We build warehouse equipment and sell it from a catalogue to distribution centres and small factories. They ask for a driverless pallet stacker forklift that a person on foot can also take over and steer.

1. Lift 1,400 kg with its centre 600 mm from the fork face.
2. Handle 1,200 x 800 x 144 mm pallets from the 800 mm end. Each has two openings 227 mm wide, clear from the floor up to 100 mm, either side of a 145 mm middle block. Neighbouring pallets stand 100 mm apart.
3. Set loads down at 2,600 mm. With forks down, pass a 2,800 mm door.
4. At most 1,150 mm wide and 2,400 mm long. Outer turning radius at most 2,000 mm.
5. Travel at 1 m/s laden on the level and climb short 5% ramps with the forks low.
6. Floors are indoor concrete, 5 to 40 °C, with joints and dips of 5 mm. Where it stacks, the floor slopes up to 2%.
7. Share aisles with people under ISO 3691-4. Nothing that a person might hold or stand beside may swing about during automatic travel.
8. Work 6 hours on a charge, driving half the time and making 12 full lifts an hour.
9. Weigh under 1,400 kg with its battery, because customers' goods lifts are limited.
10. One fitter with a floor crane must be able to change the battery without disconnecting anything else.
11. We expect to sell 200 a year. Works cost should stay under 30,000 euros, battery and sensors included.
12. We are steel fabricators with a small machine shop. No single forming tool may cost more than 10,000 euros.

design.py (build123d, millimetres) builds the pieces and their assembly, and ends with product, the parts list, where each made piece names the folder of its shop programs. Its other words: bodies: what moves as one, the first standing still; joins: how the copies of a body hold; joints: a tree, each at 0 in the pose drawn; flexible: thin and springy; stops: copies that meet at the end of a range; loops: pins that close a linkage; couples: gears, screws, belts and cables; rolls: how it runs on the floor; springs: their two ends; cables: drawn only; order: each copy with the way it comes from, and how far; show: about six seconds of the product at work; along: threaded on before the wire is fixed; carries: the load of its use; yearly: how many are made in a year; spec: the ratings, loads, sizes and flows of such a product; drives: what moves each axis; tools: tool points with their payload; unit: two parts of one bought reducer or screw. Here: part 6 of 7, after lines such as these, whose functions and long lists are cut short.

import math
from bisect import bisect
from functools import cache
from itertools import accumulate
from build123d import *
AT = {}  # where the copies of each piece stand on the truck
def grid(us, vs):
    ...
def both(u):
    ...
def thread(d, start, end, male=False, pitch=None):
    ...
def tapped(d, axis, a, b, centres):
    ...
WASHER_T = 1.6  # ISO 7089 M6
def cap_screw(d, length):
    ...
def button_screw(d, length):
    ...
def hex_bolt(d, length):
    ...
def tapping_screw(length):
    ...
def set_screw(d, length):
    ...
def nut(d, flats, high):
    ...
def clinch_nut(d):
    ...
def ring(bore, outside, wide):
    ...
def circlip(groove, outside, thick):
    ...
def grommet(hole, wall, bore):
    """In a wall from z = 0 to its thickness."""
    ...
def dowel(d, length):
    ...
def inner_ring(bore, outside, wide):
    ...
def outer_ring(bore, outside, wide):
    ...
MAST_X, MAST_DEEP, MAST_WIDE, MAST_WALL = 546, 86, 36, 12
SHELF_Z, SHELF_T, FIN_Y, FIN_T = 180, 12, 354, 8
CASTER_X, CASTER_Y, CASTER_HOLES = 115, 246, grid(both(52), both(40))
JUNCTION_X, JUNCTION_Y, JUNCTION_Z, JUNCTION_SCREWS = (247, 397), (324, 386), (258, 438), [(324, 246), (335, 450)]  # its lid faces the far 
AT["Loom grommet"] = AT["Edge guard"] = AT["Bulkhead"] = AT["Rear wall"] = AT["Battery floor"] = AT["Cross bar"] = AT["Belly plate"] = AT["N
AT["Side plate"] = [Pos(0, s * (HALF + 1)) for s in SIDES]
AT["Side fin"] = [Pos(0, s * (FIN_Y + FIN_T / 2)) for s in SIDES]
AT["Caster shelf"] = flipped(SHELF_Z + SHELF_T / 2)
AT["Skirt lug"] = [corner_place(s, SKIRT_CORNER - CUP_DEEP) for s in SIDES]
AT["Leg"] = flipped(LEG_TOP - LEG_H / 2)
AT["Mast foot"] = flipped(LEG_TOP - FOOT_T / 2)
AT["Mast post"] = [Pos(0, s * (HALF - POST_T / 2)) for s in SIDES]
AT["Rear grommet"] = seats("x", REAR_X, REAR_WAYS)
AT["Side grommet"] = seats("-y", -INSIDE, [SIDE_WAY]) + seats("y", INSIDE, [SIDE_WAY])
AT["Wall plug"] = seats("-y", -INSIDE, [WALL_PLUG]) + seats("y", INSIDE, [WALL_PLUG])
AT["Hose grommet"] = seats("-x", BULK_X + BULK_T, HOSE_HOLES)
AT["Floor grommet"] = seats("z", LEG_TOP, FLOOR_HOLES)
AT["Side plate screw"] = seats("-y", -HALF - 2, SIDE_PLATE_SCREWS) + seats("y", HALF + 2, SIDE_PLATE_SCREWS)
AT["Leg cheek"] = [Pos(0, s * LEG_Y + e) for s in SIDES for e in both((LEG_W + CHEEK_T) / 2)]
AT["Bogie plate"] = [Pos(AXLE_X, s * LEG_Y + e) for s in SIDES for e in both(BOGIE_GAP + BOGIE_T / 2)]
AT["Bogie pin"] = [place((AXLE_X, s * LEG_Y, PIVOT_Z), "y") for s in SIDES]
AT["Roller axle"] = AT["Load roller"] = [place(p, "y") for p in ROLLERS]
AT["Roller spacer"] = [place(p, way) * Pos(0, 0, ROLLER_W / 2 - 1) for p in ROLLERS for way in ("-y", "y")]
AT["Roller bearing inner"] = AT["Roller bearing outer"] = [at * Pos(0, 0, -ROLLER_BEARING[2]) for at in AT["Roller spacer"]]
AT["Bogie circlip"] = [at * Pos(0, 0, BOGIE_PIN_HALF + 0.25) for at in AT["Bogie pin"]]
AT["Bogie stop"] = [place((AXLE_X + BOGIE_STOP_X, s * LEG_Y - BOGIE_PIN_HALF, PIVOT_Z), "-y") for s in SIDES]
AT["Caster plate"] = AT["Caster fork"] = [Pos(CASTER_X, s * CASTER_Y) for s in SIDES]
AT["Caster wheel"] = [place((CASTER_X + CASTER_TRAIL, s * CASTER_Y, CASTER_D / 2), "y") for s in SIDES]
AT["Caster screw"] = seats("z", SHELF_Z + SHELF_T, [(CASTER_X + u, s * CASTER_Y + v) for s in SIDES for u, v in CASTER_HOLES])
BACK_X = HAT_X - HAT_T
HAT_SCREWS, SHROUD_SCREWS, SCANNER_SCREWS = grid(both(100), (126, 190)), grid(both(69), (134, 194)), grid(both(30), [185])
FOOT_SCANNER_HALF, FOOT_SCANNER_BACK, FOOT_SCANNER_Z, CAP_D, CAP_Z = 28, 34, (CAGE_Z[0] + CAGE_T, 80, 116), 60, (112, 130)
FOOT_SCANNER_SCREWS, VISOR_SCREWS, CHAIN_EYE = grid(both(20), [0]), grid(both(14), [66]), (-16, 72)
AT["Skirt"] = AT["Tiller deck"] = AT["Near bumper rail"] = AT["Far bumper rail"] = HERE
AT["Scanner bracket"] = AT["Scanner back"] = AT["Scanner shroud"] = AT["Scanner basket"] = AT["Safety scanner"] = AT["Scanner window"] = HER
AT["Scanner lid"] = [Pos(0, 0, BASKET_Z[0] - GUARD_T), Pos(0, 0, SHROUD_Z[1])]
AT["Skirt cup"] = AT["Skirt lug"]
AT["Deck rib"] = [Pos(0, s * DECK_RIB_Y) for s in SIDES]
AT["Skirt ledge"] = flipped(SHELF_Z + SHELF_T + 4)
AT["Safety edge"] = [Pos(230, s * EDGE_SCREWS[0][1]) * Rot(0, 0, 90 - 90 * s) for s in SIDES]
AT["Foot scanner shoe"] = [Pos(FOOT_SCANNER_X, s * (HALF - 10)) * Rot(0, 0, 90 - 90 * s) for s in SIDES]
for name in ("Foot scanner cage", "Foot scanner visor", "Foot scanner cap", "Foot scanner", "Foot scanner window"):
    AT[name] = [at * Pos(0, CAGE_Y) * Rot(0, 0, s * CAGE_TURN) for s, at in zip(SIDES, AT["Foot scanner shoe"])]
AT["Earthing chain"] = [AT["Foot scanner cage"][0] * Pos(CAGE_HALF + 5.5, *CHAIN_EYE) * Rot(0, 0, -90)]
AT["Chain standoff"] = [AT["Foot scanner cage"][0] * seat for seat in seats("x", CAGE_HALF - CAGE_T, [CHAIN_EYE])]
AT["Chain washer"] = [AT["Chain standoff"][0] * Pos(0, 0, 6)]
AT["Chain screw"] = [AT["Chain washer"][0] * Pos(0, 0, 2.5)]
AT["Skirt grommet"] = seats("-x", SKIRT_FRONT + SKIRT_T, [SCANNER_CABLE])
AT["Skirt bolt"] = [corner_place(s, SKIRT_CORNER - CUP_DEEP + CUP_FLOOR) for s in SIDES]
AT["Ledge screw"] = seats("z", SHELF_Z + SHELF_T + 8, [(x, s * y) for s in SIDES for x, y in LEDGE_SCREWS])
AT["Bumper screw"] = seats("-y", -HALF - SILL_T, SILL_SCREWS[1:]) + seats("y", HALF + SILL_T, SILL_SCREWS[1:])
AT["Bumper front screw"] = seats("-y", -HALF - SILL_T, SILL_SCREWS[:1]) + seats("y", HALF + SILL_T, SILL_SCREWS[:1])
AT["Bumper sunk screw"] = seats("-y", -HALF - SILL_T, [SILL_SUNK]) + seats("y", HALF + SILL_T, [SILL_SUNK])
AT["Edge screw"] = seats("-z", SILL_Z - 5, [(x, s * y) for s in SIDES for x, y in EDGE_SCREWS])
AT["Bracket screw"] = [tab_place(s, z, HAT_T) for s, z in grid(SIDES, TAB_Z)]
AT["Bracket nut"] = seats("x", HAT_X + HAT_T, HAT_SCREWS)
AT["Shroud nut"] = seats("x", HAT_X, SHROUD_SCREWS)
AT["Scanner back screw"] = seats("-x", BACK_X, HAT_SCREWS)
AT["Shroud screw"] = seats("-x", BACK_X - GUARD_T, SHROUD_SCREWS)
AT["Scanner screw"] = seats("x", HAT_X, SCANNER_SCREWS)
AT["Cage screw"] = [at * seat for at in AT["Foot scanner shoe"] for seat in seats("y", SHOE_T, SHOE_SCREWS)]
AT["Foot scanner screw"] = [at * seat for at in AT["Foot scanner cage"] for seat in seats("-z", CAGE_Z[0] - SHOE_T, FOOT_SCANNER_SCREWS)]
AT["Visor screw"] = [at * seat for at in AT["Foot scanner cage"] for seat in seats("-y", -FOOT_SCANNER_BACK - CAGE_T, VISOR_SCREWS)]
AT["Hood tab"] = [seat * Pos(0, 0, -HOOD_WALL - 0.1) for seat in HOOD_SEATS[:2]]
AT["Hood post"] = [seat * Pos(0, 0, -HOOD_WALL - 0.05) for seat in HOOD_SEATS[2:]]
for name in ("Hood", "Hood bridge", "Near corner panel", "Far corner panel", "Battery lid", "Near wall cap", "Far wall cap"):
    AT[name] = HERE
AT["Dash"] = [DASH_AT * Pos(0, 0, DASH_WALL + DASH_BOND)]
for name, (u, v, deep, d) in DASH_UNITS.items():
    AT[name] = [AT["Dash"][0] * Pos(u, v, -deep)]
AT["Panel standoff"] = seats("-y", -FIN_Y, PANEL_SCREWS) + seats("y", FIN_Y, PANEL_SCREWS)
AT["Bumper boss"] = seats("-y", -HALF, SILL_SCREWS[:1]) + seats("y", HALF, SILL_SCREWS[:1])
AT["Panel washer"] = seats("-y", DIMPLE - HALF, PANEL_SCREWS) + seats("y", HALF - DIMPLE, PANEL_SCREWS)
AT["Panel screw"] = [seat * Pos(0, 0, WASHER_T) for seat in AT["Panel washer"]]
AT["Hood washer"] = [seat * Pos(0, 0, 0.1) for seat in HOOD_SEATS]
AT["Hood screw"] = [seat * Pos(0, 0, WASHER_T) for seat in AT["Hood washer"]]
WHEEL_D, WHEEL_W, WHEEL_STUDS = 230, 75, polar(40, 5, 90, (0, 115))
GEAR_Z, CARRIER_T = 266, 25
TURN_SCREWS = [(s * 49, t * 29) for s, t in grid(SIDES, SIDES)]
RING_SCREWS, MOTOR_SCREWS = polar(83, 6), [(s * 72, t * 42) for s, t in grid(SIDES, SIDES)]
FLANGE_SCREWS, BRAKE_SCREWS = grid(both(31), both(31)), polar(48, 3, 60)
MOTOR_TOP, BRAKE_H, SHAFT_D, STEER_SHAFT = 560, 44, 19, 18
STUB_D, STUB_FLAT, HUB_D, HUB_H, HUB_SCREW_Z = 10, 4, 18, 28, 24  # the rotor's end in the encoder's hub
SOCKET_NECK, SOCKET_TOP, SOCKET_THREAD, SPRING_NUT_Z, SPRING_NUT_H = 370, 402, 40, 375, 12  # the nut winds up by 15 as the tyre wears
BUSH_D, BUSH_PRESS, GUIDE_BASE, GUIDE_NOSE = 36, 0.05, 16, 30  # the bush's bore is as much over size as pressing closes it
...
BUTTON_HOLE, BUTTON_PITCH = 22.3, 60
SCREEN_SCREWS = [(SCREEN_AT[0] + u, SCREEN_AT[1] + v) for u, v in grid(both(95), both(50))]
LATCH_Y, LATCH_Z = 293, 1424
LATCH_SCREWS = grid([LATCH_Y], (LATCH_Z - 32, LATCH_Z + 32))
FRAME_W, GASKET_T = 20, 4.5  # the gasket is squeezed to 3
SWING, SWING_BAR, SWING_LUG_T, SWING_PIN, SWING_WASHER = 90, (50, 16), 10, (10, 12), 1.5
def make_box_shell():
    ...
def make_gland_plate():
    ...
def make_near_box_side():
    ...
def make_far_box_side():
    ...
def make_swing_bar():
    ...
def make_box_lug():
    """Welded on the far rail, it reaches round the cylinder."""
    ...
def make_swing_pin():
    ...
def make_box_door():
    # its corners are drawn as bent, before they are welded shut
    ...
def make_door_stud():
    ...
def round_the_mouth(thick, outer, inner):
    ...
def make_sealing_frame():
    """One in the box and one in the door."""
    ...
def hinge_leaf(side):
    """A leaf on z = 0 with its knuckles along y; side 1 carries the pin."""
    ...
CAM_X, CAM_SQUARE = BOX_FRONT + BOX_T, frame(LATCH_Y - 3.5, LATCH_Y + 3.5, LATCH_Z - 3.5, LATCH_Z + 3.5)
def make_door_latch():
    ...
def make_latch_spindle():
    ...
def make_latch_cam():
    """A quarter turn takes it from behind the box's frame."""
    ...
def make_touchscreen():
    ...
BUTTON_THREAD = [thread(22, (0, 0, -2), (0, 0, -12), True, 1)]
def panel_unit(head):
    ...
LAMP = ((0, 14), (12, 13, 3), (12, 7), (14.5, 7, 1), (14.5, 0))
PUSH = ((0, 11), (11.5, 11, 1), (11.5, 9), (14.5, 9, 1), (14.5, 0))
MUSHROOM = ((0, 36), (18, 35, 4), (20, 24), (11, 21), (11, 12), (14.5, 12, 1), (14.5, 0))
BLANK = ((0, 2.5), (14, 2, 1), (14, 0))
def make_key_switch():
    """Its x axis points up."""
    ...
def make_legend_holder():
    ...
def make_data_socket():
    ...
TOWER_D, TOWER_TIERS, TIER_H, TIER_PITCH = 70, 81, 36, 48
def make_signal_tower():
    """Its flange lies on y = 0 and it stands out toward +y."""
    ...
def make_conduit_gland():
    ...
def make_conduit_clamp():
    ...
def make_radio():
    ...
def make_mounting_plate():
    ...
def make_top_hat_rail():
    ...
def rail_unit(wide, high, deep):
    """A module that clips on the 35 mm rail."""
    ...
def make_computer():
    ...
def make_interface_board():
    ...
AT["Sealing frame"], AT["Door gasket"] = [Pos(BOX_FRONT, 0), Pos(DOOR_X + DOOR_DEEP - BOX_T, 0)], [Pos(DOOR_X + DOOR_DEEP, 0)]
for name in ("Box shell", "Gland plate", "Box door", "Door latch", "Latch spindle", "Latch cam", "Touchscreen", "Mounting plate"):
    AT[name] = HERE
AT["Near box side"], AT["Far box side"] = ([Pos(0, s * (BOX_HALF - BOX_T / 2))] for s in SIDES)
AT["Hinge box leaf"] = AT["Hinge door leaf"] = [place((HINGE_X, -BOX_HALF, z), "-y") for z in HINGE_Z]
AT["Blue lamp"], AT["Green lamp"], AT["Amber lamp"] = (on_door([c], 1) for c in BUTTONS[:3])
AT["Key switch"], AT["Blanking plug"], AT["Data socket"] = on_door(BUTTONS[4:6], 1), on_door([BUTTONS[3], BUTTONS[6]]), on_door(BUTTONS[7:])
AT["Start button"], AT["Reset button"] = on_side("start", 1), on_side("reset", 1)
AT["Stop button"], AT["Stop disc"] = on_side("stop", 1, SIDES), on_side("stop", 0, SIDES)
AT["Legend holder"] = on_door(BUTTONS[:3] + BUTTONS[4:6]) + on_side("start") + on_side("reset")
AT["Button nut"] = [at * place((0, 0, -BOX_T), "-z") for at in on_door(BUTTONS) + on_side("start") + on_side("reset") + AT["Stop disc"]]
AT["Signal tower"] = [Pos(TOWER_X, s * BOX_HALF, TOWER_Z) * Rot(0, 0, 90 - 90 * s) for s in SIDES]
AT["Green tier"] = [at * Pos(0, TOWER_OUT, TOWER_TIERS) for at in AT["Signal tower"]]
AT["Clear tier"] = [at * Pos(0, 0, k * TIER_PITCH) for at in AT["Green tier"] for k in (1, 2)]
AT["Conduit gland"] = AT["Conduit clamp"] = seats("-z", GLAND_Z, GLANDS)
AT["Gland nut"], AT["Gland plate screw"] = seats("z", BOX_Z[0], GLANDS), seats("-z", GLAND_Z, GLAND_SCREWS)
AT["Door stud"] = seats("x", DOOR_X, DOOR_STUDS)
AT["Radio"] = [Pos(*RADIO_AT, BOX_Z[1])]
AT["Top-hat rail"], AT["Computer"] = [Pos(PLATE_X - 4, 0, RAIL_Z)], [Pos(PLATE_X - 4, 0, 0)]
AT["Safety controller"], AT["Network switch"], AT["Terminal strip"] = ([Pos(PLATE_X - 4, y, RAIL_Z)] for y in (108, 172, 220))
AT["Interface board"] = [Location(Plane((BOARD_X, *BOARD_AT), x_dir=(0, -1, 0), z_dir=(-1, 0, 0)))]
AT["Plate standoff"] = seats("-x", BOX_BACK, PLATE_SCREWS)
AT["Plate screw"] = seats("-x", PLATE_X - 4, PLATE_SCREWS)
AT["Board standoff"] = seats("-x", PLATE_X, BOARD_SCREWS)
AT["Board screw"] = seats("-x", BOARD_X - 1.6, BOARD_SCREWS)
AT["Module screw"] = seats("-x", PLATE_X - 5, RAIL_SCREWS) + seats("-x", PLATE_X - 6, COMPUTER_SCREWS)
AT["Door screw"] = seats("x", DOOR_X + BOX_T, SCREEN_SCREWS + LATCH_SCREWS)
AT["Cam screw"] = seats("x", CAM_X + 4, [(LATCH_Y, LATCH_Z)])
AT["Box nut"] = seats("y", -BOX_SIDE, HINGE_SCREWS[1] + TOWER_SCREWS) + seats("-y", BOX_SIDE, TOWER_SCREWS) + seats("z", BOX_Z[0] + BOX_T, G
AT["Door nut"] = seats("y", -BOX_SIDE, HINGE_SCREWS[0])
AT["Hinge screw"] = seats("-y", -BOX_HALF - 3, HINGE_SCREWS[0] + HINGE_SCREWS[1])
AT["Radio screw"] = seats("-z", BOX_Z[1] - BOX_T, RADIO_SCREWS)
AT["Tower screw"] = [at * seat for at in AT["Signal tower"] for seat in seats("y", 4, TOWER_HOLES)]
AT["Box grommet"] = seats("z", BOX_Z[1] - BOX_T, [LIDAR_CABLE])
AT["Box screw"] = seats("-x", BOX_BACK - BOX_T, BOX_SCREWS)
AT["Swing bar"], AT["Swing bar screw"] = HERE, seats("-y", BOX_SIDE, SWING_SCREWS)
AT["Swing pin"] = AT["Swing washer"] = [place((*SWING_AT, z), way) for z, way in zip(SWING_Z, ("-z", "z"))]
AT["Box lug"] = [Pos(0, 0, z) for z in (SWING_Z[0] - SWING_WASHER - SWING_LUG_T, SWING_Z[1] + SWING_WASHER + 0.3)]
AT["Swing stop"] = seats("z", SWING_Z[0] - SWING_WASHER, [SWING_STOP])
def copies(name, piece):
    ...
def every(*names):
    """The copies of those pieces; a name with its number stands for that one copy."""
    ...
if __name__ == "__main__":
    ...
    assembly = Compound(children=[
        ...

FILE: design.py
        *copies("Strut head pin", make_strut_head_pin()),  # Strut head pin
        *copies("Tilt sensor", make_tilt_sensor()),  # Tilt sensor
        *copies("Tilt magnet", dowel(*MAGNET)),  # Tilt magnet
        *copies("Swivel sensor", make_swivel_sensor()),  # Swivel sensor
        *copies("Swivel rotor", make_swivel_rotor()),  # Swivel rotor
        *copies("Pivot cowl", make_pivot_cowl()),  # Pivot cowl
        *copies("Tiller yoke", make_tiller_yoke()),  # Tiller yoke
        *copies("Near grip", make_near_grip()),  # Near grip
        *copies("Far grip", make_far_grip()),  # Far grip
        *copies("Grip core", make_grip_core()),  # Grip core
        *copies("Tiller head", make_tiller_head()),  # Tiller head
        *copies("Head cover", make_head_cover()),  # Head cover
        *copies("Rocker", make_rocker()),  # Rocker
        *copies("Horn button", make_horn_button()),  # Horn button
        *copies("Throttle sensor", make_throttle_sensor()),  # Throttle sensor
        *copies("Throttle shaft", make_throttle_shaft()),  # Throttle shaft
        *copies("Throttle wing", make_throttle_wing()),  # Throttle wing
        *copies("Belly switch", make_belly_switch()),  # Belly switch
        *copies("Belly plunger", make_belly_plunger()),  # Belly plunger
        *copies("Belly button", make_belly_button()),  # Belly button
        *copies("Tiller board", make_tiller_board()),  # Tiller board
        *copies("Swivel bearing inner", inner_ring(*SWIVEL_BEARING)),  # Swivel bearing inner
        *copies("Swivel bearing outer", outer_ring(*SWIVEL_BEARING)),  # Swivel bearing outer
        *copies("Stem nut", ring(STEM_THREAD, 43, 11)),  # Stem nut
        *copies("Strut foot pin", dowel(8, 45)),  # Strut foot pin
        *copies("Tilt pin screw", set_screw(6, 20)),  # Tilt pin screw
        *copies("Tilt sensor screw", button_screw(3, 16)),  # Tilt sensor screw
        *copies("Swivel stop", cap_screw(8, 8)),  # Swivel stop
        *copies("Friction ring", ring(66, STEM_HEAD, 2.6)),  # Friction ring
        *copies("Swivel screw", cap_screw(8, 22)),  # Swivel screw
        *copies("Swivel sensor screw", cap_screw(3, 10)),  # Swivel sensor screw
        *copies("Rotor set screw", set_screw(4, 5)),  # Rotor set screw
        *copies("Cowl screw", button_screw(4, 10)),  # Cowl screw
        *copies("Arm cover screw", button_screw(5, 10)),  # Arm cover screw
        *copies("Yoke screw", cap_screw(8, 70)),  # Yoke screw
        *copies("Core screw", set_screw(5, 6)),  # Core screw
        *copies("Head screw", cap_screw(6, 22)),  # Head screw
        *copies("Head washer", ring(6.4, 12, WASHER_T)),  # Head washer
        *copies("Head tapping screw", tapping_screw(9.5)),  # Head tapping screw
        *copies("Outer upright", make_outer_upright()),  # Outer upright
        *copies("Inner upright", make_inner_upright()),  # Inner upright
        *copies("Upright rib", make_upright_rib()),  # Upright rib
        *copies("Mast rail", make_mast_rail()),  # Mast rail
        *copies("Rail grommet", grommet(RAIL_WAY_D, RAIL_W, 17)),  # Rail grommet
        *copies("Anchor bridge", make_anchor_bridge()),  # Anchor bridge
        *copies("Mast stay", make_mast_stay()),  # Mast stay
        *copies("Top bridge", make_top_bridge()),  # Top bridge
        *copies("Inner foot bridge", make_inner_foot_bridge()),  # Inner foot bridge
        *copies("Head bridge", make_head_bridge()),  # Head bridge
        *copies("Head rib", make_head_rib()),  # Head rib
        *copies("Pulley lug", make_pulley_lug()),  # Pulley lug
        *copies("Pulley foot", make_pulley_foot()),  # Pulley foot
        *copies("Pulley pin", make_pulley_pin()),  # Pulley pin
        *copies("Chain pulley", make_chain_pulley()),  # Chain pulley
        *copies("Track pulley", make_track_pulley()),  # Track pulley
        *copies("Mast roller stud", make_mast_roller_stud()),  # Mast roller stud
        *copies("Mast roller", make_mast_roller()),  # Mast roller
        *copies("Lift chain", make_lift_chain()),  # Lift chain
        *copies("Chain anchor", make_chain_anchor()),  # Chain anchor
        *copies("Cable track", make_cable_track()),  # Cable track
        *copies("Height encoder", make_height_encoder()),  # Height encoder
        *copies("Wire eye", make_wire_eye()),  # Wire eye
        *copies("Mast guard", make_mast_guard()),  # Mast guard
        *copies("Guard clip", make_guard_clip()),  # Guard clip
        *copies("Lidar post", make_lidar_post()),  # Lidar post
        *copies("Navigation lidar", make_navigation_lidar()),  # Navigation lidar
        *copies("Pulley bearing inner", inner_ring(*PULLEY_BEARING)),  # Pulley bearing inner
        *copies("Pulley bearing outer", outer_ring(*PULLEY_BEARING)),  # Pulley bearing outer
        *copies("Pulley circlip", circlip(28.6, 34.5, 1.5)),  # Pulley circlip
        *copies("Lug screw", hex_bolt(12, 45)),  # Lug screw
        *copies("Foot bridge screw", cap_screw(10, 30)),  # Foot bridge screw
        *copies("Track screw", cap_screw(6, 16)),  # Track screw
        *copies("Height encoder screw", cap_screw(5, 12)),  # Height encoder screw
        *copies("Guard screw", button_screw(5, 16)),  # Guard screw
        *copies("Lidar post screw", cap_screw(8, 16)),  # Lidar post screw
        *copies("Lidar screw", cap_screw(6, 14)),  # Lidar screw
        *copies("Cylinder base", make_cylinder_base()),  # Cylinder base
        *copies("Cylinder barrel", make_cylinder_barrel()),  # Cylinder barrel
        *copies("Cylinder fork", make_cylinder_fork()),  # Cylinder fork
        *copies("Cylinder keeper", make_cylinder_keeper()),  # Cylinder keeper
        *copies("Breather", make_breather()),  # Breather
        *copies("Cylinder collar", make_cylinder_collar()),  # Cylinder collar
        *copies("Cylinder gland", make_cylinder_gland()),  # Cylinder gland
        *copies("Piston", make_piston()),  # Piston
        *copies("Piston rod", make_piston_rod()),  # Piston rod
        *copies("Burst valve", make_burst_valve()),  # Burst valve
        *copies("Port seal", ring(13.7, 20.6, PORT_SEAL_T)),  # Port seal
        *copies("Keeper screw", cap_screw(6, 16)),  # Keeper screw
        *copies("Piston seal", ring(33.5, BORE + 1, 3.6)),  # Piston seal
        *copies("Piston band", ring(37, BORE - 0.06, 9.7)),  # Piston band
        *copies("Rod wiper", ring(RAM_D, *WIPER)),  # Rod wiper
        *copies("Gland bush", ring(RAM_D + 0.12, GLAND_BUSH[0] + BUSH_PRESS, GLAND_BUSH[1])),  # Gland bush
        *copies("Cylinder screw", hex_bolt(12, 35)),  # Cylinder screw
        *copies("Ball seat", make_ball_seat()),  # Ball seat
        *copies("Ball washer", make_ball_washer()),  # Ball washer
        *copies("Rod pad", ring(13, 24, ROD_PAD_H)),  # Rod pad
        *copies("Rod washer", ring(13, 24, ROD_WASHER_T)),  # Rod washer
        *copies("Rod screw", hex_bolt(12, 60)),  # Rod screw
        *copies("Carriage plate", make_carriage_plate()),  # Carriage plate
        *copies("Backrest", make_backrest()),  # Backrest
        *copies("Carriage cheek", make_carriage_cheek()),  # Carriage cheek
        *copies("Roller boss", make_roller_boss()),  # Roller boss
        *copies("Roller bar", make_roller_bar()),  # Roller bar
        *copies("Anchor lug", make_anchor_lug()),  # Anchor lug
        *copies("Wire arm", make_wire_arm()),  # Wire arm
        *copies("Track lug", make_track_lug()),  # Track lug
        *copies("Track end", make_track_end()),  # Track end
        *copies("Track end screw", cap_screw(6, 12)),  # Track end screw
        *copies("Fork blade", make_fork_blade()),  # Fork blade
        *copies("Fork bar", make_fork_bar()),  # Fork bar
        *copies("Tip bracket", make_tip_bracket()),  # Tip bracket
        *copies("Tip sensor", make_tip_sensor()),  # Tip sensor
        *copies("Load sensor", make_load_sensor()),  # Load sensor
        *copies("Pallet camera", make_pallet_camera()),  # Pallet camera
        *copies("Anchor nut", nut(16, 24, 14.8)),  # Anchor nut
        *copies("Camera screw", cap_screw(5, 12)),  # Camera screw
        *copies("Box shell", make_box_shell()),  # Box shell
        *copies("Gland plate", make_gland_plate()),  # Gland plate
        *copies("Near box side", make_near_box_side()),  # Near box side
        *copies("Far box side", make_far_box_side()),  # Far box side
        *copies("Box door", make_box_door()),  # Box door
        *copies("Sealing frame", make_sealing_frame()),  # Sealing frame
        *copies("Door gasket", round_the_mouth(GASKET_T, 5, 15)),  # Door gasket
        *copies("Hinge box leaf", hinge_leaf(1)),  # Hinge box leaf
        *copies("Hinge door leaf", hinge_leaf(-1)),  # Hinge door leaf
        *copies("Door latch", make_door_latch()),  # Door latch
        *copies("Latch spindle", make_latch_spindle()),  # Latch spindle
        *copies("Latch cam", make_latch_cam()),  # Latch cam
        *copies("Touchscreen", make_touchscreen()),  # Touchscreen
        *copies("Blue lamp", panel_unit(LAMP)),  # Blue lamp
        *copies("Green lamp", panel_unit(LAMP)),  # Green lamp
        *copies("Amber lamp", panel_unit(LAMP)),  # Amber lamp
        *copies("Blanking plug", panel_unit(BLANK)),  # Blanking plug
        *copies("Start button", panel_unit(PUSH)),  # Start button
        *copies("Reset button", panel_unit(PUSH)),  # Reset button
        *copies("Stop button", panel_unit(MUSHROOM)),  # Stop button
        *copies("Stop disc", ring(BUTTON_HOLE, 60, 1)),  # Stop disc
        *copies("Button nut", nut(22, 26, 5)),  # Button nut
        *copies("Key switch", make_key_switch()),  # Key switch
        *copies("Legend holder", make_legend_holder()),  # Legend holder
        *copies("Data socket", make_data_socket()),  # Data socket
        *copies("Signal tower", make_signal_tower()),  # Signal tower
        *copies("Green tier", ring(48, TOWER_D, TIER_H)),  # Green tier
        *copies("Clear tier", ring(48, TOWER_D, TIER_H)),  # Clear tier
        *copies("Conduit gland", make_conduit_gland()),  # Conduit gland
        *copies("Conduit clamp", make_conduit_clamp()),  # Conduit clamp
        *copies("Gland nut", nut(32, 39, 6)),  # Gland nut
        *copies("Radio", make_radio()),  # Radio
        *copies("Mounting plate", make_mounting_plate()),  # Mounting plate
        *copies("Top-hat rail", make_top_hat_rail()),  # Top-hat rail
        *copies("Safety controller", rail_unit(90, 96, 120)),  # Safety controller
        *copies("Network switch", rail_unit(32, 100, 85)),  # Network switch
        *copies("Terminal strip", rail_unit(56, 56, 48)),  # Terminal strip
        *copies("Computer", make_computer()),  # Computer
        *copies("Interface board", make_interface_board()),  # Interface board
        *copies("Plate standoff", ring(6, 8.7, 12)),  # Plate standoff
        *copies("Plate screw", cap_screw(6, 12)),  # Plate screw
        *copies("Board standoff", ring(3, 4.2, 12)),  # Board standoff
        *copies("Board screw", cap_screw(3, 6)),  # Board screw
        *copies("Module screw", button_screw(4, 6)),  # Module screw
        *copies("Door screw", button_screw(4, 6)),  # Door screw
        *copies("Cam screw", button_screw(5, 10)),  # Cam screw
        *copies("Box nut", clinch_nut(4)),  # Box nut
        *copies("Door nut", clinch_nut(4)),  # Door nut
        *copies("Door stud", make_door_stud()),  # Door stud
        *copies("Hinge screw", button_screw(4, 8)),  # Hinge screw
        *copies("Radio screw", button_screw(4, 8)),  # Radio screw
        *copies("Gland plate screw", button_screw(4, 10)),  # Gland plate screw
        *copies("Tower screw", button_screw(4, 10)),  # Tower screw
        *copies("Box grommet", grommet(12, BOX_T, 8)),  # Box grommet
        *copies("Box screw", cap_screw(8, 16)),  # Box screw
        *copies("Box lug", make_box_lug()),  # Box lug
        *copies("Swing bar", make_swing_bar()),  # Swing bar
        *copies("Swing bar screw", cap_screw(6, 14)),  # Swing bar screw
        *copies("Swing pin", make_swing_pin()),  # Swing pin
        *copies("Swing washer", ring(SWING_PIN[0] + 0.2, 16, SWING_WASHER)),  # Swing washer
        *copies("Swing stop", cap_screw(8, 10)),  # Swing stop
    ])

UNSCREWED = 14 * 360

ROLLER_AXES = [at.position for at in AT["Mast roller"]]
PULLEY_WHEELS = every("Chain pulley", "Track pulley")

product = {
    "name": "Automated tiller pallet stacker",
    "yearly": 200,
    "pieces": {
        "Bulkhead": {"folder": "bulkhead", "material": "structural steel S355", "finish": "#2c2e31 paint"},
        "Rear wall": {"folder": "rear_wall", "material": "structural steel S355", "finish": "#2c2e31 paint"},
        "Battery floor": {"folder": "battery_floor", "material": "structural steel S355", "finish": "#2c2e31 paint"},
        "Near side wall": {"folder": "near_side_wall", "material": "mild steel S235", "finish": "#c8965c paint"},
        "Far side wall": {"folder": "far_side_wall", "material": "mild steel S235", "finish": "#c8965c paint"},
        "Side plate": {"folder": "side_plate", "material": "steel DC01", "finish": "#cba56c paint"},
        "Side fin": {"folder": "side_fin", "material": "structural steel S355", "finish": "#2c2e31 paint"},
        "Bumper boss": {"folder": "bumper_boss", "material": "structural steel S355", "finish": "#2c2e31 paint"},
        "Caster shelf": {"folder": "caster_shelf", "material": "structural steel S355", "finish": "#2c2e31 paint"},
        "Skirt lug": {"folder": "skirt_lug", "material": "structural steel S355", "finish": "#2c2e31 paint"},
        "Leg": {"folder": "leg", "material": "structural steel S355", "finish": "#2c2e31 paint"},
        "Cross bar": {"folder": "cross_bar", "material": "structural steel S355", "finish": "#2c2e31 paint"},
        "Belly plate": {"folder": "belly_plate", "material": "structural steel S355", "finish": "#2c2e31 paint"},
        "Mast foot": {"folder": "mast_foot", "material": "structural steel S355", "finish": "#2c2e31 paint"},
        "Mast post": {"folder": "mast_post", "material": "structural steel S355", "finish": "#3b3e42 paint"},
        "Loom grommet": {"bought": "square rubber grommet 48 x 47 x 10", "finish": "black rubber", "material": "rubber"},
        "Edge guard": {"bought": "clip-on edge guard for 10 mm plate, EPDM on a steel carrier, 250 long", "finish": "black rubber", "material": "rubber"},
        "Rear grommet": {"bought": "rubber grommet 22 x 30 x 10", "finish": "black rubber", "material": "rubber"},
        "Side grommet": {"bought": "rubber grommet 8 x 14 x 6", "finish": "black rubber", "material": "rubber"},
        "Wall plug": {"bought": "soft hole plug 14 mm", "finish": "#c8965c rubber", "material": "TPE"},
        "Hose grommet": {"bought": "rubber grommet 18 x 26 x 10", "finish": "black rubber", "material": "rubber"},
        "Floor grommet": {"bought": "rubber grommet 17 x 20 x 12", "finish": "black rubber", "material": "rubber"},
        "Side plate screw": {"bought": "ISO7380 M6x8", "finish": "zinc steel"},
        "Leg cheek": {"folder": "leg_cheek", "material": "structural steel S355", "finish": "#2c2e31 paint"},
        "Bogie plate": {"folder": "bogie_plate", "material": "structural steel S355", "finish": "zinc steel"},
        "Bogie pin": {"folder": "bogie_pin", "material": "steel C45", "finish": "zinc steel"},
        "Roller axle": {"folder": "roller_axle", "material": "steel C45", "finish": "zinc steel"},
        "Roller spacer": {"folder": "roller_spacer", "material": "free-cutting steel 11SMnPb30", "finish": "zinc steel"},
        "Load roller": {"bought": "load roller 85 x 70, polyurethane on steel, seats 47", "finish": "#b5462a plastic", "grams": 1250},
        "Caster plate": {"bought": "swivel caster 140 x 50, polyurethane, 600 kg", "finish": "zinc steel", "grams": 1500, "threads": tapped(10, "z", SHELF_Z, SHELF_Z - 12, CASTER_HOLES)},
        "Caster fork": {"bought": "swivel caster 140 x 50, polyurethane, 600 kg", "finish": "zinc steel", "grams": 1700},
        "Caster wheel": {"bought": "swivel caster 140 x 50, polyurethane, 600 kg", "finish": "#b5462a plastic", "grams": 2300},
        "Roller bearing inner": {"bought": "ball bearing 6204 2RS, 20 x 47 x 14", "finish": "steel", "grams": 40},
        "Roller bearing outer": {"bought": "ball bearing 6204 2RS, 20 x 47 x 14", "finish": "steel", "grams": 70},
        "Bogie circlip": {"bought": "retaining clip DIN 471 20 x 1.2", "finish": "blackened steel", "material": "spring steel", "flexible": True},
        "Bogie stop": {"bought": "ISO10642 M10x25"},
        "Caster screw": {"bought": "ISO4017 M10x22"},
        "Skirt": {"folder": "skirt", "material": "mild steel S235", "finish": "#c8965c paint"},
        "Skirt cup": {"folder": "skirt_cup", "material": "mild steel S235", "finish": "#c8965c paint"},
        "Skirt ledge": {"folder": "skirt_ledge", "material": "mild steel S235", "finish": "#c8965c paint"},
        "Tiller deck": {"folder": "tiller_deck", "material": "mild steel S235", "finish": "#c8965c paint"},
        "Deck rib": {"folder": "deck_rib", "material": "mild steel S235", "finish": "#c8965c paint"},
        "Near bumper rail": {"folder": "near_bumper_rail", "material": "mild steel S235", "finish": "#33363b paint"},
        "Far bumper rail": {"folder": "far_bumper_rail", "material": "mild steel S235", "finish": "#33363b paint"},
        "Safety edge": {"bought": "safety bumper edge 60 x 32 x 512, EPDM on aluminium, two channels 24 V", "finish": "#3a3d42 rubber", "grams": 900},
        "Scanner bracket": {"folder": "scanner_bracket", "material": "mild steel S235", "finish": "#c8965c paint"},
        "Scanner back": {"folder": "scanner_back", "material": "mild steel S235", "finish": "#c8965c paint"},
        "Scanner shroud": {"folder": "scanner_shroud", "material": "steel DC01", "finish": "#c8965c paint"},
        "Scanner basket": {"folder": "scanner_basket", "material": "steel DC01", "finish": "#c8965c paint"},
        "Scanner lid": {"folder": "scanner_lid", "material": "steel DC01", "finish": "#c8965c paint"},
        "Safety scanner": {"bought": "safety laser scanner 270 deg, 102 x 105 x 116, 24 V 4 W", "finish": "#e8c61a plastic", "grams": 650, "threads": tapped(5, "x", BACK_X, BACK_X - 10, SCANNER_SCREWS)},
        "Scanner window": {"bought": "safety laser scanner 270 deg, 102 x 105 x 116, 24 V 4 W", "finish": "#0c0c10 plastic", "grams": 150},
        "Foot scanner shoe": {"folder": "foot_scanner_shoe", "material": "mild steel S235", "finish": "#2c2e31 paint"},
        "Foot scanner cage": {"folder": "foot_scanner_cage", "material": "steel DC01", "finish": "#3b3e42 paint"},
        "Foot scanner visor": {"folder": "foot_scanner_visor", "material": "steel DC01", "finish": "#3b3e42 paint"},
        "Foot scanner cap": {"folder": "foot_scanner_cap", "material": "mild steel S235", "finish": "#3b3e42 paint"},
        "Foot scanner": {"bought": "2D lidar 270 deg, 56 x 62 x 82, 24 V 4 W", "finish": "#1f7fc8 plastic", "grams": 170, "threads": tapped(3, "z", FOOT_SCANNER_Z[0], FOOT_SCANNER_Z[0] + 8, FOOT_SCANNER_SCREWS) + tapped(3, "y", -FOOT_SCANNER_BACK, 8 - FOOT_SCANNER_BACK, VISOR_SCREWS)},
        "Foot scanner window": {"bought": "2D lidar 270 deg, 56 x 62 x 82, 24 V 4 W", "finish": "#0c0c10 plastic", "grams": 60},
        "Earthing chain": {"bought": "antistatic drag chain, 2 mm links", "finish": "zinc steel", "material": "steel"},
        "Chain standoff": {"bought": "STANDOFF M3x6"},
        "Chain washer": {"bought": "ISO7089 M3"},
        "Chain screw": {"bought": "ISO7380 M3x6"},
        "Skirt grommet": {"bought": "rubber grommet 8 x 16 x 8", "finish": "black rubber", "material": "rubber"},
        "Skirt bolt": {"bought": "ISO4017 M10x16", "finish": "#c8965c paint"},
        "Ledge screw": {"bought": "ISO4017 M10x20"},
        "Bumper screw": {"bought": "ISO4762 M6x12", "finish": "zinc steel"},
        "Bumper front screw": {"bought": "ISO4762 M6x16", "finish": "zinc steel"},
        "Bumper sunk screw": {"bought": "ISO10642 M6x12", "finish": "blackened steel"},
        "Edge screw": {"bought": "ISO4762 M5x10"},
        "Bracket screw": {"bought": "ISO4762 M8x12", "finish": "zinc steel"},
        "Bracket nut": {"bought": "CLINCH M6"},
        "Shroud nut": {"bought": "CLINCH M5"},
        "Scanner back screw": {"bought": "ISO4762 M6x12", "finish": "zinc steel"},
        "Shroud screw": {"bought": "ISO4762 M5x8", "finish": "zinc steel"},
        "Scanner screw": {"bought": "ISO4762 M5x10"},
        "Cage screw": {"bought": "ISO4762 M5x14"},
        "Foot scanner screw": {"bought": "ISO7380 M3x12"},
        "Visor screw": {"bought": "ISO7380 M3x8"},
        "Hood": {"folder": "hood", "material": "ABS", "finish": "#4a4e53 plastic"},
        "Dash": {"folder": "dash", "material": "ABS", "finish": "#50545e plastic"},
        "Near corner panel": {"folder": "near_corner_panel", "material": "ABS", "finish": "#c8965c paint"},
        "Far corner panel": {"folder": "far_corner_panel", "material": "ABS", "finish": "#c8965c paint"},
        "Battery lid": {"folder": "battery_lid", "material": "ABS", "finish": "#45484e plastic"},
        "Near wall cap": {"folder": "near_wall_cap", "material": "ABS", "finish": "#c8965c paint"},
        "Far wall cap": {"folder": "far_wall_cap", "material": "ABS", "finish": "#c8965c paint"},
        "Hood tab": {"folder": "hood_tab", "material": "mild steel S235", "finish": "#c8965c paint"},
        "Hood bridge": {"folder": "hood_bridge", "material": "mild steel S235", "finish": "#2c2e31 paint"},
        "Hood post": {"folder": "hood_post", "material": "mild steel S235", "finish": "#2c2e31 paint"},
        "Battery meter": {"bought": "battery meter 52 mm, 24 V, with clamp", "finish": "#15171a plastic", "grams": 60},
        "Power key": {"bought": "key switch 22 mm, 24 V 20 A, with clamp", "finish": "#8a8f98 paint", "grams": 50},
        "Service socket": {"bought": "diagnostic socket 36 mm with cap and clamp", "finish": "#6a6f7a plastic", "grams": 35},
        "Panel standoff": {"bought": "STANDOFF M6x34"},
        "Panel washer": {"bought": "ISO7089 M6", "finish": "blackened steel"},
        "Panel screw": {"bought": "ISO7380 M6x16", "finish": "blackened steel"},
        "Hood washer": {"bought": "ISO7089 M6", "finish": "blackened steel"},
        "Hood screw": {"bought": "ISO7380 M6x12", "finish": "blackened steel"},
        "Gearbox case": {"bought": "wheel drive gearbox 28:1, helical and spiral bevel, oil bath, taper roller bearings", "finish": "#3d4f66 paint", "grams": 11500, "threads": tapped(8, "z", GEAR_Z, GEAR_Z - 18, TURN_SCREWS)},
        "Gearbox input": {"bought": "wheel drive gearbox 28:1, helical and spiral bevel, oil bath, taper roller bearings", "finish": "steel", "grams": 250},
        "Gearbox layshaft": {"bought": "wheel drive gearbox 28:1, helical and spiral bevel, oil bath, taper roller bearings", "finish": "steel", "grams": 1500},
        "Gearbox output": {"bought": "wheel drive gearbox 28:1, helical and spiral bevel, oil bath, taper roller bearings", "finish": "steel", "grams": 3200, "threads": [thread(12, (x, -2, z), (x, -20, z), True) for x, z in WHEEL_STUDS]},
        "Drive wheel": {"bought": "drive wheel 230 x 75, polyurethane on cast iron, five holes", "finish": "#b5462a plastic", "grams": 7800},
        "Ring gear": {"folder": "ring_gear", "material": "alloy steel 42CrMo4", "finish": "blackened steel"},
        "Steering ring inner": {"bought": "four-point slewing ring 92 x 188 x 22, sealed", "finish": "steel", "grams": 1100},
        "Steering ring outer": {"bought": "four-point slewing ring 92 x 188 x 22, sealed", "finish": "steel", "grams": 1850, "threads": tapped(8, "z", 22, 3, RING_SCREWS)},
        "Ring carrier": {"folder": "ring_carrier", "material": "structural steel S355", "finish": "#2c2e31 paint"},
        "Rod socket": {"folder": "rod_socket", "material": "structural steel S355", "finish": "#2c2e31 paint", "threads": [thread(SOCKET_THREAD, (0, 0, SOCKET_TOP), (0, 0, SOCKET_NECK + 3), True, 1.5)]},
        "Traction motor": {"bought": "AC traction motor 24 V 1.5 kW, 2800 rpm, 5.1 Nm rated, 13 Nm peak, 85 A", "finish": "#aeb2b6 paint", "grams": 10500, "threads": tapped(5, "z", MOTOR_TOP, MOTOR_TOP - 12, BRAKE_SCREWS)},
        "Traction rotor": {"bought": "AC traction motor 24 V 1.5 kW, 2800 rpm, 5.1 Nm rated, 13 Nm peak, 85 A", "finish": "steel", "grams": 5200},
        "Brake": {"bought": "spring-applied brake 20 Nm with torque ring, set to 12 Nm, 24 V 28 W", "finish": "#3a3c40 paint", "grams": 1900, "threads": tapped(3, "z", BRAKE_H, BRAKE_H - 8, grid(both(24), [0]))},
        "Brake disc": {"bought": "spring-applied brake 20 Nm with torque ring, set to 12 Nm, 24 V 28 W", "finish": "steel", "grams": 150},
        "Motor encoder": {"bought": "hollow-shaft magnetic motor encoder, bore 10, two independent channels, 24 V", "finish": "black plastic", "grams": 60},
        "Encoder hub": {"bought": "hollow-shaft magnetic motor encoder, bore 10, two independent channels, 24 V", "finish": "steel", "grams": 55, "threads": tapped(4, "x", HUB_D / 2, STUB_FLAT, [(0, HUB_SCREW_Z)])},
        "Hub set screw": {"bought": "ISO4026 M4x5"},
        "Steering motor": {"bought": "AC steering motor 24 V 300 W with gear head 40:1, 38 Nm rated, 75 Nm peak, 18 A", "finish": "#2f3338 paint", "grams": 4600},
        "Steering motor shaft": {"bought": "AC steering motor 24 V 300 W with gear head 40:1, 38 Nm rated, 75 Nm peak, 18 A", "finish": "steel", "grams": 170},
        "Steering encoder": {"bought": "absolute multi-turn encoder with bearing flange, CANopen Safety, 24 V", "finish": "#2a4f8f paint", "grams": 600},
        "Steering encoder shaft": {"bought": "absolute multi-turn encoder with bearing flange, CANopen Safety, 24 V", "finish": "steel", "grams": 150},
        "Pinion key": {"bought": "parallel key DIN 6885 6 x 6 x 22", "finish": "steel", "grams": 6},
        "Steering pinion": {"folder": "steering_pinion", "material": "alloy steel 42CrMo4", "finish": "blackened steel"},
        "Guide block": {"folder": "guide_block", "material": "structural steel S355", "finish": "blackened steel"},
        "Guide rod": {"folder": "guide_rod", "material": "steel C45", "finish": "chrome"},
        "Stop washer": {"folder": "stop_washer", "material": "mild steel S235", "finish": "zinc steel"},
        "Suspension spring": {"folder": "suspension_spring", "material": "spring steel", "finish": "#b22a22 paint"},
        "Spring nut": {"bought": "self-locking shaft nut GUK M40x1.5", "finish": "zinc steel", "grams": 100, "threads": [thread(SOCKET_THREAD, (0, 0, 0), (0, 0, SPRING_NUT_H), False, 1.5)]},
        "Guide bush": {"bought": "sintered bronze bush 30 x 36 x 40", "finish": "bronze", "grams": 85},
        "Guide screw": {"bought": "ISO4762 M10x25"},
        "Lock cylinder": {"bought": "hydraulic locking cylinder 32/16, stroke 32, 15 kN, with accumulator and monitored seat valve, shut without power, 24 V 14 W", "finish": "#3d4f66 paint", "grams": 2400},

        "Lock rod": {"bought": "hydraulic locking cylinder 32/16, stroke 32, 15 kN, with accumulator and monitored seat valve, shut without power, 24 V 14 W", "finish": "chrome", "grams": 270, "threads": [thread(12, (0, 0, 0), (0, 0, -LOCK_STUD), True)]},
        "Lock screw": {"bought": "ISO4762 M10x20"},
        "Stop washer screw": {"bought": "ISO4017 M12x25"},
        "Jacking screw": {"bought": "ISO4017 M12x50"},
        "Socket screw": {"bought": "ISO4762 M8x25"},
        "Pinion set screw": {"bought": "ISO4026 M6x6"},
        "Wheel nut": {"bought": "ISO7040 M12"},
        "Gearbox screw": {"bought": "ISO4762 M8x45"},
        "Ring screw": {"bought": "ISO4762 M8x40"},
        "Motor screw": {"bought": "ISO4762 M8x30"},
        "Flange screw": {"bought": "ISO4762 M6x25"},
        "Brake screw": {"bought": "ISO4762 M5x55"},
        "Encoder screw": {"bought": "ISO4762 M3x10"},
        "Cooling plate": {"folder": "cooling_plate", "material": "aluminium 5052-H32", "finish": "aluminium"},
        "Traction controller": {"bought": "combined controller 24 V, AC traction 250 A and DC pump 270 A, CAN, with key input, precharge, safe torque off, and brake and current-controlled valve outputs", "finish": "#1a1b1e plastic", "grams": 2000},
        "Steering controller": {"bought": "AC steering controller 24 V 50 A, CAN, two processors, with key input, precharge and safe torque off", "finish": "#1a1b1e plastic", "grams": 900},
        "Converter": {"bought": "isolated converter 24 V to 24 V 10 A, fused", "finish": "#9da1a6 paint", "grams": 600},
        "Main contactor": {"bought": "contactor 24 V 350 A with mirror contact", "finish": "#b9bcc0 paint", "grams": 650},
        "Safety contactor": {"bought": "contactor 24 V 350 A with mirror contact", "finish": "#b9bcc0 paint", "grams": 650},
        "Pump contactor": {"bought": "contactor 24 V 250 A with mirror contact", "finish": "#b9bcc0 paint", "grams": 480},
        "Brake relay": {"bought": "safety relay module, two force-guided relays in series, two paths 24 V 6 A, with feedback and keyed plugs", "finish": "#e8c61a plastic", "grams": 160},
        "Main fuse": {"bought": "battery terminal fuse 300 A 58 V, 10 kA, in an insulated holder", "finish": "#b22a22 plastic", "grams": 150},
        "Post screw": {"bought": "ISO4762 M10x20"},
        "Steering fuse": {"bought": "fuse 40 A 58 V in holder", "finish": "#c9b98a plastic", "grams": 70},
        "Control fuse": {"bought": "fuse 15 A 58 V in holder", "finish": "#c9b98a plastic", "grams": 70},
        "Horn": {"bought": "horn 24 V 1.5 A", "finish": "black paint", "grams": 180},
        "Battery plug": {"bought": "battery connector pair 320 A for 70 mm2, keyed", "finish": "#b22a22 plastic", "grams": 750},
        "Battery": {"bought": "traction battery 24 V 280 Ah, twelve 2PzS cells in a steel tray, with cleats for its leads", "finish": "#2b2d30 paint", "grams": 255000, "threads": tapped(10, "z", POST_Z, POST_Z - 18, POSTS[:1])},
        "Battery stop": {"folder": "battery_stop", "material": "structural steel S355", "finish": "#2c2e31 paint"},
        "Power pack": {"bought": "hydraulic power pack 24 V 3 kW, 8 L/min at 145 bar, 5 L tank with breather, filter, pressure sensor, relief, check and proportional lowering valves", "finish": "#8f9398 paint", "grams": 23000},
        "Junction box": {"bought": "junction box 150 x 180 x 62, IP65, with 60 plug-in terminals, three entries M32 and a 24-way membrane entry plate", "finish": "#8f9398 plastic", "grams": 900,
                         "threads": [thread(32, (x, y, JUNCTION_Z[1]), (x, y, JUNCTION_Z[1] - JUNCTION_TOP), False, 1.5) for x, y in JUNCTION_GLANDS]},
        "Junction gland": {"bought": "conduit gland M32x1.5 for 25 mm conduit", "finish": "black plastic", "grams": 30, "threads": [thread(32, (0, 0, 0), (0, 0, -10), True, 1.5)]},
        "Cooling plate screw": {"bought": "ISO4762 M6x20"},
        "Controller screw": {"bought": "ISO4762 M5x14"},
        "Switchgear screw": {"bought": "ISO4762 M5x12"},
        "Plug screw": {"bought": "ISO4762 M6x45"},
        "Pack screw": {"bought": "ISO4762 M8x20"},
        "Junction screw": {"bought": "ISO4762 M5x16"},
        "Swivel housing": {"folder": "swivel_housing", "material": "steel C45", "finish": "zinc steel"},
        "Tiller stem": {"folder": "tiller_stem", "material": "alloy steel 42CrMo4", "finish": "blackened steel", "threads": [thread(STEM_THREAD, (0, 0, SWIVEL_FOOT + STEM_TAIL[1]), (0, 0, SWIVEL_FOOT - 2.5), True, 1.5)]},
        "Tiller disc": {"folder": "tiller_disc", "material": "structural steel S355", "finish": "blackened steel"},
        "Tiller lug": {"folder": "tiller_lug", "material": "structural steel S355", "finish": "blackened steel"},
        "Tiller arm": {"folder": "tiller_arm", "material": "aluminium A356", "finish": "#c8965c paint"},
        "Arm cover": {"folder": "arm_cover", "material": "steel DC01", "finish": "#26282b paint"},
        "Tilt bush": {"bought": "flanged bronze bush 16 x 18 x 14, flange 26 x 2", "finish": "bronze", "grams": 12},
        "Tilt pin": {"folder": "tilt_pin", "material": "steel C45", "finish": "steel"},
        "Pivot cap": {"folder": "pivot_cap", "material": "ABS", "finish": "#3e4247 plastic"},
        "Gas spring": {"bought": "gas spring 25/12, stroke 35, 293 extended, 1700 N, with eyes", "finish": "black paint", "grams": 220},
        "Gas spring rod": {"bought": "gas spring 25/12, stroke 35, 293 extended, 1700 N, with eyes", "finish": "chrome", "grams": 200},
        "Strut head pin": {"bought": "dowel pin 8 h9 x 60 with draw thread M5", "finish": "steel", "material": "steel"},
        "Tilt sensor": {"bought": "contactless Hall angle sensor 32 x 22 x 5, two channels, 24 V", "finish": "black plastic", "grams": 12, "threads": tapped(3, "y", 0, TILT_SENSOR_T, TILT_SENSOR_SCREWS)},
        "Tilt magnet": {"bought": "diametric magnet in a brass cup 10 x 4", "finish": "brass", "grams": 2.4},
        "Swivel sensor": {"bought": "hollow-shaft angle sensor, bore 16 with flat, two channels, CAN, 24 V", "finish": "black plastic", "grams": 70},
        "Swivel rotor": {"bought": "hollow-shaft angle sensor, bore 16 with flat, two channels, CAN, 24 V", "finish": "steel", "grams": 45, "threads": tapped(4, "x", 12, TAIL_FLAT, [(0, ROTOR_SCREW_Z)])},
        "Pivot cowl": {"folder": "pivot_cowl", "material": "PA12", "finish": "#141517 plastic"},
        "Tiller yoke": {"folder": "tiller_yoke", "material": "aluminium A356", "finish": "#c8965c paint"},
        "Near grip": {"folder": "near_grip", "material": "PA12", "finish": "#3c4044 plastic"},
        "Far grip": {"folder": "far_grip", "material": "PA12", "finish": "#3c4044 plastic"},
        "Grip core": {"folder": "grip_core", "material": "structural steel S355", "finish": "zinc steel"},
        "Tiller head": {"folder": "tiller_head", "material": "PA12", "finish": "#45494e plastic"},
        "Head cover": {"folder": "head_cover", "material": "PA12", "finish": "#45494e plastic"},
        "Rocker": {"bought": "snap-in rocker switch 21 x 15, (on)-off-(on), spring return to off from both sides, 24 V 2 A", "finish": "black plastic", "grams": 5},
        "Horn button": {"bought": "snap-in push button 12 mm, momentary, 24 V 0.4 A", "finish": "black plastic", "grams": 4},
        "Throttle sensor": {"bought": "spring-centred throttle sensor with through shaft, 25 deg each way, two channels 5 V", "finish": "black plastic", "grams": 45},
        "Throttle shaft": {"bought": "spring-centred throttle sensor with through shaft, 25 deg each way, two channels 5 V", "finish": "steel", "grams": 60},
        "Throttle wing": {"folder": "throttle_wing", "material": "ABS", "finish": "#e2321f plastic"},
        "Belly switch": {"bought": "snap-in plunger switch 12 mm, two channels, 4 mm travel, 24 V 2 A", "finish": "black plastic", "grams": 25},
        "Belly plunger": {"bought": "snap-in plunger switch 12 mm, two channels, 4 mm travel, 24 V 2 A", "finish": "steel", "grams": 8},
        "Belly button": {"folder": "belly_button", "material": "ABS", "finish": "#e2321f plastic"},
        "Tiller board": {"folder": "tiller_board", "material": "FR4", "finish": "#1f6b3a plastic"},
        "Swivel bearing inner": {"bought": "ball bearing 6007 2RS, 35 x 62 x 14", "finish": "steel", "grams": 60},
        "Swivel bearing outer": {"bought": "ball bearing 6007 2RS, 35 x 62 x 14", "finish": "steel", "grams": 95},
        "Stem nut": {"bought": "self-locking shaft nut GUK M30x1.5", "finish": "steel", "grams": 60, "threads": [thread(STEM_THREAD, (0, 0, 0), (0, 0, 11), False, 1.5)]},
        "Strut foot pin": {"bought": "ISO2338 8x45"},
        "Tilt pin screw": {"bought": "ISO4026 M6x20"},
        "Tilt sensor screw": {"bought": "ISO7380 M3x16", "finish": "blackened steel"},
        "Swivel stop": {"bought": "ISO4762 M8x8"},
        "Friction ring": {"bought": "self-adhesive felt ring 66 x 88 x 2.6", "finish": "#3a3a3a felt", "material": "felt"},
        "Swivel screw": {"bought": "ISO4762 M8x22"},
        "Swivel sensor screw": {"bought": "ISO4762 M3x10"},
        "Rotor set screw": {"bought": "ISO4026 M4x5"},
        "Cowl screw": {"bought": "ISO7380 M4x10", "finish": "blackened steel"},
        "Arm cover screw": {"bought": "ISO7380 M5x10", "finish": "blackened steel"},
        "Yoke screw": {"bought": "ISO4762 M8x70"},
        "Core screw": {"bought": "ISO4026 M5x6"},
        "Head screw": {"bought": "ISO4762 M6x22"},
        "Head washer": {"bought": "ISO7089 M6"},
        "Head tapping screw": {"bought": "TAPPING 2.9x9.5"},
        "Outer upright": {"folder": "outer_upright", "material": "structural steel S355", "finish": "#26282b paint"},
        "Inner upright": {"folder": "inner_upright", "material": "structural steel S355", "finish": "#26282b paint"},
        "Upright rib": {"folder": "upright_rib", "material": "structural steel S355", "finish": "#26282b paint"},
        "Mast rail": {"folder": "mast_rail", "material": "structural steel S355", "finish": "#26282b paint"},
        "Rail grommet": {"bought": "rubber sleeve grommet 17 x 20 x 30", "finish": "black rubber", "material": "rubber"},
        "Anchor bridge": {"folder": "anchor_bridge", "material": "structural steel S355", "finish": "#26282b paint"},
        "Mast stay": {"folder": "mast_stay", "material": "structural steel S355", "finish": "#26282b paint"},
        "Top bridge": {"folder": "top_bridge", "material": "structural steel S355", "finish": "#26282b paint"},
        "Inner foot bridge": {"folder": "inner_foot_bridge", "material": "structural steel S355", "finish": "#26282b paint"},
        "Head bridge": {"folder": "head_bridge", "material": "structural steel S355", "finish": "#26282b paint"},
        "Head rib": {"folder": "head_rib", "material": "structural steel S355", "finish": "#26282b paint"},
        "Pulley lug": {"folder": "pulley_lug", "material": "structural steel S355", "finish": "#26282b paint"},
        "Pulley foot": {"folder": "pulley_foot", "material": "structural steel S355", "finish": "#26282b paint"},
        "Pulley pin": {"folder": "pulley_pin", "material": "structural steel S355", "finish": "#26282b paint"},
        "Chain pulley": {"folder": "chain_pulley", "material": "steel C45", "finish": "blackened steel"},
        "Track pulley": {"folder": "track_pulley", "material": "steel C45", "finish": "blackened steel"},
        "Mast roller stud": {"bought": "combined mast roller 62 with adjustable axial roller, stud M24x1.5", "finish": "steel", "grams": 230, "threads": [thread(ROLLER_STUD, (0, 0, 0), (0, 0, -MAST_WALL), True, ROLLER_STUD_PITCH)]},
        "Mast roller": {"bought": "combined mast roller 62 with adjustable axial roller, stud M24x1.5", "finish": "steel", "grams": 330},
        "Lift chain": {"bought": "leaf chain BL544, pitch 15.875, with anchor bolt M16 x 150", "finish": "#4b4b48 steel", "grams": 2800, "threads": [thread(16, (0, 0, 0), (0, 0, -ANCHOR_L - ANCHOR_RISE), True)]},
        "Chain anchor": {"bought": "chain anchor bolt M16 for BL544", "finish": "zinc steel", "grams": 210, "threads": [thread(16, (0, 0, 0), (0, 0, -ANCHOR_L), True)]},
        "Cable track": {"bought": "cable chain 40 x 13, pitch 20, with end bracket", "finish": "#24262a plastic", "grams": 1050},
        "Height encoder": {"bought": "draw-wire encoder, 3 m stroke, CANopen Safety, 24 V", "finish": "#2a4f8f paint", "grams": 500},
        "Wire eye": {"bought": "eye bolt M6, 28 across", "finish": "zinc steel", "material": "steel", "threads": [thread(6, (0, 0, 0), (0, 0, -12), True)]},
        "Mast guard": {"folder": "mast_guard", "material": "PC", "finish": "clear"},
        "Guard clip": {"folder": "guard_clip", "material": "stainless steel 304", "finish": "steel"},
        "Lidar post": {"folder": "lidar_post", "material": "mild steel S235", "finish": "#26282b paint"},
        "Navigation lidar": {"bought": "navigation lidar 360 deg, 115 x 160, Ethernet, 24 V 12 W", "finish": "#22252a plastic", "grams": 2400, "threads": tapped(6, "z", LIDAR_Z, LIDAR_Z + 12, LIDAR_SCREWS)},
        "Pulley bearing inner": {"bought": "double-row ball bearing 3206 2RS, 30 x 62 x 24", "finish": "steel", "grams": 100},
        "Pulley bearing outer": {"bought": "double-row ball bearing 3206 2RS, 30 x 62 x 24", "finish": "steel", "grams": 190},
        "Pulley circlip": {"bought": "retaining clip DIN 471 30 x 1.5", "finish": "blackened steel", "material": "spring steel", "flexible": True},
        "Lug screw": {"bought": "ISO4017 M12x45"},
        "Foot bridge screw": {"bought": "ISO4762 M10x30"},
        "Track screw": {"bought": "ISO4762 M6x16"},
        "Height encoder screw": {"bought": "ISO4762 M5x12"},
        "Guard screw": {"bought": "ISO7380 M5x16", "finish": "zinc steel"},
        "Lidar post screw": {"bought": "ISO4762 M8x16"},
        "Lidar screw": {"bought": "ISO4762 M6x14"},
        "Cylinder base": {"folder": "cylinder_base", "material": "structural steel S355", "finish": "#26282b paint"},
        "Cylinder barrel": {"folder": "cylinder_barrel", "material": "structural steel S355", "finish": "#26282b paint"},
        "Cylinder fork": {"folder": "cylinder_fork", "material": "structural steel S355", "finish": "#26282b paint"},
        "Cylinder keeper": {"folder": "cylinder_keeper", "material": "structural steel S355", "finish": "#26282b paint"},
        "Breather": {"bought": "sintered breather M5", "finish": "bronze", "grams": 3, "threads": [thread(5, (0, 0, 0), (0, 0, -4.5), True)]},
        "Cylinder collar": {"folder": "cylinder_collar", "material": "structural steel S355", "finish": "#26282b paint", "threads": [thread(GLAND_THREAD, (0, 0, COLLAR_H), (0, 0, 4), False, 1.5)]},
        "Cylinder gland": {"folder": "cylinder_gland", "material": "phosphor bronze", "finish": "bronze", "threads": [thread(GLAND_THREAD, (0, 0, 6), (0, 0, COLLAR_H - 3), True, 1.5)]},
        "Piston": {"folder": "piston", "material": "cast iron", "finish": "steel", "threads": [thread(16, (0, 0, PISTON_L + 4), (0, 0, PISTON_L + 24), True)]},
        "Piston rod": {"folder": "piston_rod", "material": "steel C45", "finish": "chrome", "threads": [thread(16, (0, 0, RAM_FOOT), (0, 0, RAM_FOOT + 31))]},
        "Burst valve": {"bought": "hose-burst valve G1/4 with swivel elbow, 350 bar", "finish": "zinc steel", "grams": 140, "threads": [thread(PORT_THREAD[0], (0, 0, 0), (0, 0, -12), True, PORT_THREAD[1])]},
        "Port seal": {"bought": "bonded sealing washer G1/4, steel with NBR lip", "finish": "zinc steel", "grams": 2},
        "Keeper screw": {"bought": "ISO4762 M6x16"},
        "Piston seal": {"bought": "piston seal 40 x 33.5 x 3.6, polyurethane, 400 bar", "finish": "#2560b0 rubber", "material": "TPU", "grams": 3},
        "Piston band": {"bought": "slit piston guide band 40 x 37 x 9.7, filled PTFE", "finish": "#6b4a2b plastic", "material": "PTFE", "flexible": True, "grams": 6},
        "Rod wiper": {"bought": "rod wiper 32 x 42 x 5, polyurethane, metal cased", "finish": "#2560b0 rubber", "material": "TPU", "grams": 6},
        "Gland bush": {"bought": "PTFE-lined wrapped bush 32 x 36 x 20", "finish": "steel", "grams": 31},
        "Cylinder screw": {"bought": "ISO4017 M12x35"},
        "Ball seat": {"bought": "conical seat DIN 6319 D 14.2, hardened", "finish": "blackened steel", "grams": 10},
        "Ball washer": {"bought": "spherical washer DIN 6319 C 13, hardened", "finish": "blackened steel", "grams": 8},
        "Rod pad": {"bought": "polyurethane washer 13 x 24 x 6", "finish": "#b5462a rubber", "material": "TPU"},
        "Rod washer": {"bought": "ISO7089 M12"},
        "Rod screw": {"bought": "ISO4017 M12x60"},
        "Carriage plate": {"folder": "carriage_plate", "material": "structural steel S355", "finish": "#3b3e42 paint"},
        "Backrest": {"folder": "backrest", "material": "structural steel S355", "finish": "#3b3e42 paint"},
        "Carriage cheek": {"folder": "carriage_cheek", "material": "structural steel S355", "finish": "#3b3e42 paint"},
        "Roller boss": {"folder": "roller_boss", "material": "structural steel S355", "finish": "#3b3e42 paint"},
        "Roller bar": {"folder": "roller_bar", "material": "structural steel S355", "finish": "#3b3e42 paint"},
        "Anchor lug": {"folder": "anchor_lug", "material": "structural steel S355", "finish": "#3b3e42 paint"},
        "Wire arm": {"folder": "wire_arm", "material": "structural steel S355", "finish": "#3b3e42 paint"},
        "Track lug": {"folder": "track_lug", "material": "structural steel S355", "finish": "#3b3e42 paint"},
        "Track end": {"bought": "end bracket with strain relief for cable chain 40 x 13", "finish": "#24262a plastic", "grams": 40},
        "Track end screw": {"bought": "ISO4762 M6x12"},
        "Fork blade": {"folder": "fork_blade", "material": "structural steel S355", "finish": "#3b3e42 paint"},
        "Fork bar": {"folder": "fork_bar", "material": "structural steel S355", "finish": "#3b3e42 paint"},
        "Tip bracket": {"folder": "tip_bracket", "material": "structural steel S355", "finish": "#3b3e42 paint"},
        "Tip sensor": {"bought": "photoelectric sensor M18x1, 24 V, plug M12", "finish": "#c23a22 plastic", "grams": 40, "threads": [thread(TIP_SENSOR, (0, 0, 0), (0, 0, -30), True, 1)]},
        "Load sensor": {"bought": "pallet presence sensor M18x1, 24 V, plug M12", "finish": "#c23a22 plastic", "grams": 40, "threads": [thread(TIP_SENSOR, (0, 0, 0), (0, 0, -30), True, 1)]},
        "Pallet camera": {"bought": "3D pallet camera with hanger, Ethernet, 24 V 10 W", "finish": "#8a8d90 paint", "grams": 750},
        "Anchor nut": {"bought": "ISO4032 M16"},
        "Camera screw": {"bought": "ISO4762 M5x12"},
        "Box shell": {"folder": "box_shell", "material": "steel DC01", "finish": "#23262e paint"},
        "Gland plate": {"folder": "gland_plate", "material": "steel DC01", "finish": "#23262e paint"},
        "Near box side": {"folder": "near_box_side", "material": "steel DC01", "finish": "#23262e paint"},
        "Far box side": {"folder": "far_box_side", "material": "steel DC01", "finish": "#23262e paint"},
        "Box door": {"folder": "box_door", "material": "steel DC01", "finish": "#23262e paint"},
        "Sealing frame": {"folder": "sealing_frame", "material": "steel DC01", "finish": "#23262e paint"},
        "Door gasket": {"bought": "self-adhesive EPDM foam gasket 10 x 4.5", "finish": "black rubber", "material": "foam"},
        "Hinge box leaf": {"bought": "cabinet hinge 42 x 34, zinc", "finish": "black paint", "grams": 22},
        "Hinge door leaf": {"bought": "cabinet hinge 42 x 34, zinc", "finish": "black paint", "grams": 20},
        "Door latch": {"bought": "flush cabinet latch with lock, 91 x 40", "finish": "chrome", "grams": 160, "threads": tapped(4, "x", DOOR_X, DOOR_X - 5, LATCH_SCREWS)},
        "Latch spindle": {"bought": "flush cabinet latch with lock, 91 x 40", "finish": "zinc steel", "grams": 25, "threads": tapped(5, "x", CAM_X + 3.8, CAM_X - 8, [(LATCH_Y, LATCH_Z)])},
        "Latch cam": {"bought": "latch cam 36 x 4 for square 7", "finish": "zinc steel", "material": "steel"},
        "Touchscreen": {"bought": "touch panel 7 inch, 203 x 140, Ethernet, 24 V 10 W", "finish": "#f2f4f6 plastic", "grams": 600, "threads": tapped(4, "x", DOOR_X, DOOR_X - 5, SCREEN_SCREWS)},
        "Blue lamp": {"bought": "pilot lamp 22 mm, blue LED 24 V", "finish": "#2a9df4 plastic", "grams": 20, "threads": BUTTON_THREAD},
        "Green lamp": {"bought": "pilot lamp 22 mm, green LED 24 V", "finish": "#22d67a plastic", "grams": 20, "threads": BUTTON_THREAD},
        "Amber lamp": {"bought": "pilot lamp 22 mm, amber LED 24 V", "finish": "#f5a00a plastic", "grams": 20, "threads": BUTTON_THREAD},
        "Blanking plug": {"bought": "blanking plug 22 mm", "finish": "#e8eaee plastic", "grams": 8, "threads": BUTTON_THREAD},
        "Start button": {"bought": "push button 22 mm, white, 24 V 2 A", "finish": "#dcdcd8 plastic", "grams": 30, "threads": BUTTON_THREAD},
        "Reset button": {"bought": "push button 22 mm, red, 24 V 2 A", "finish": "#d8453a plastic", "grams": 30, "threads": BUTTON_THREAD},
        "Stop button": {"bought": "emergency stop button 22 mm, two channels, 24 V 2 A", "finish": "#d8352c plastic", "grams": 60, "threads": BUTTON_THREAD},
        "Stop disc": {"bought": "emergency stop disc 60 mm", "finish": "#e6dc1e plastic", "grams": 3},
        "Button nut": {"bought": "panel nut M22x1", "finish": "black plastic", "grams": 3, "threads": [thread(22, (0, 0, 0), (0, 0, 5), False, 1)]},
        "Key switch": {"bought": "key switch 22 mm with two keys, 24 V 2 A", "finish": "chrome", "grams": 70, "threads": BUTTON_THREAD},
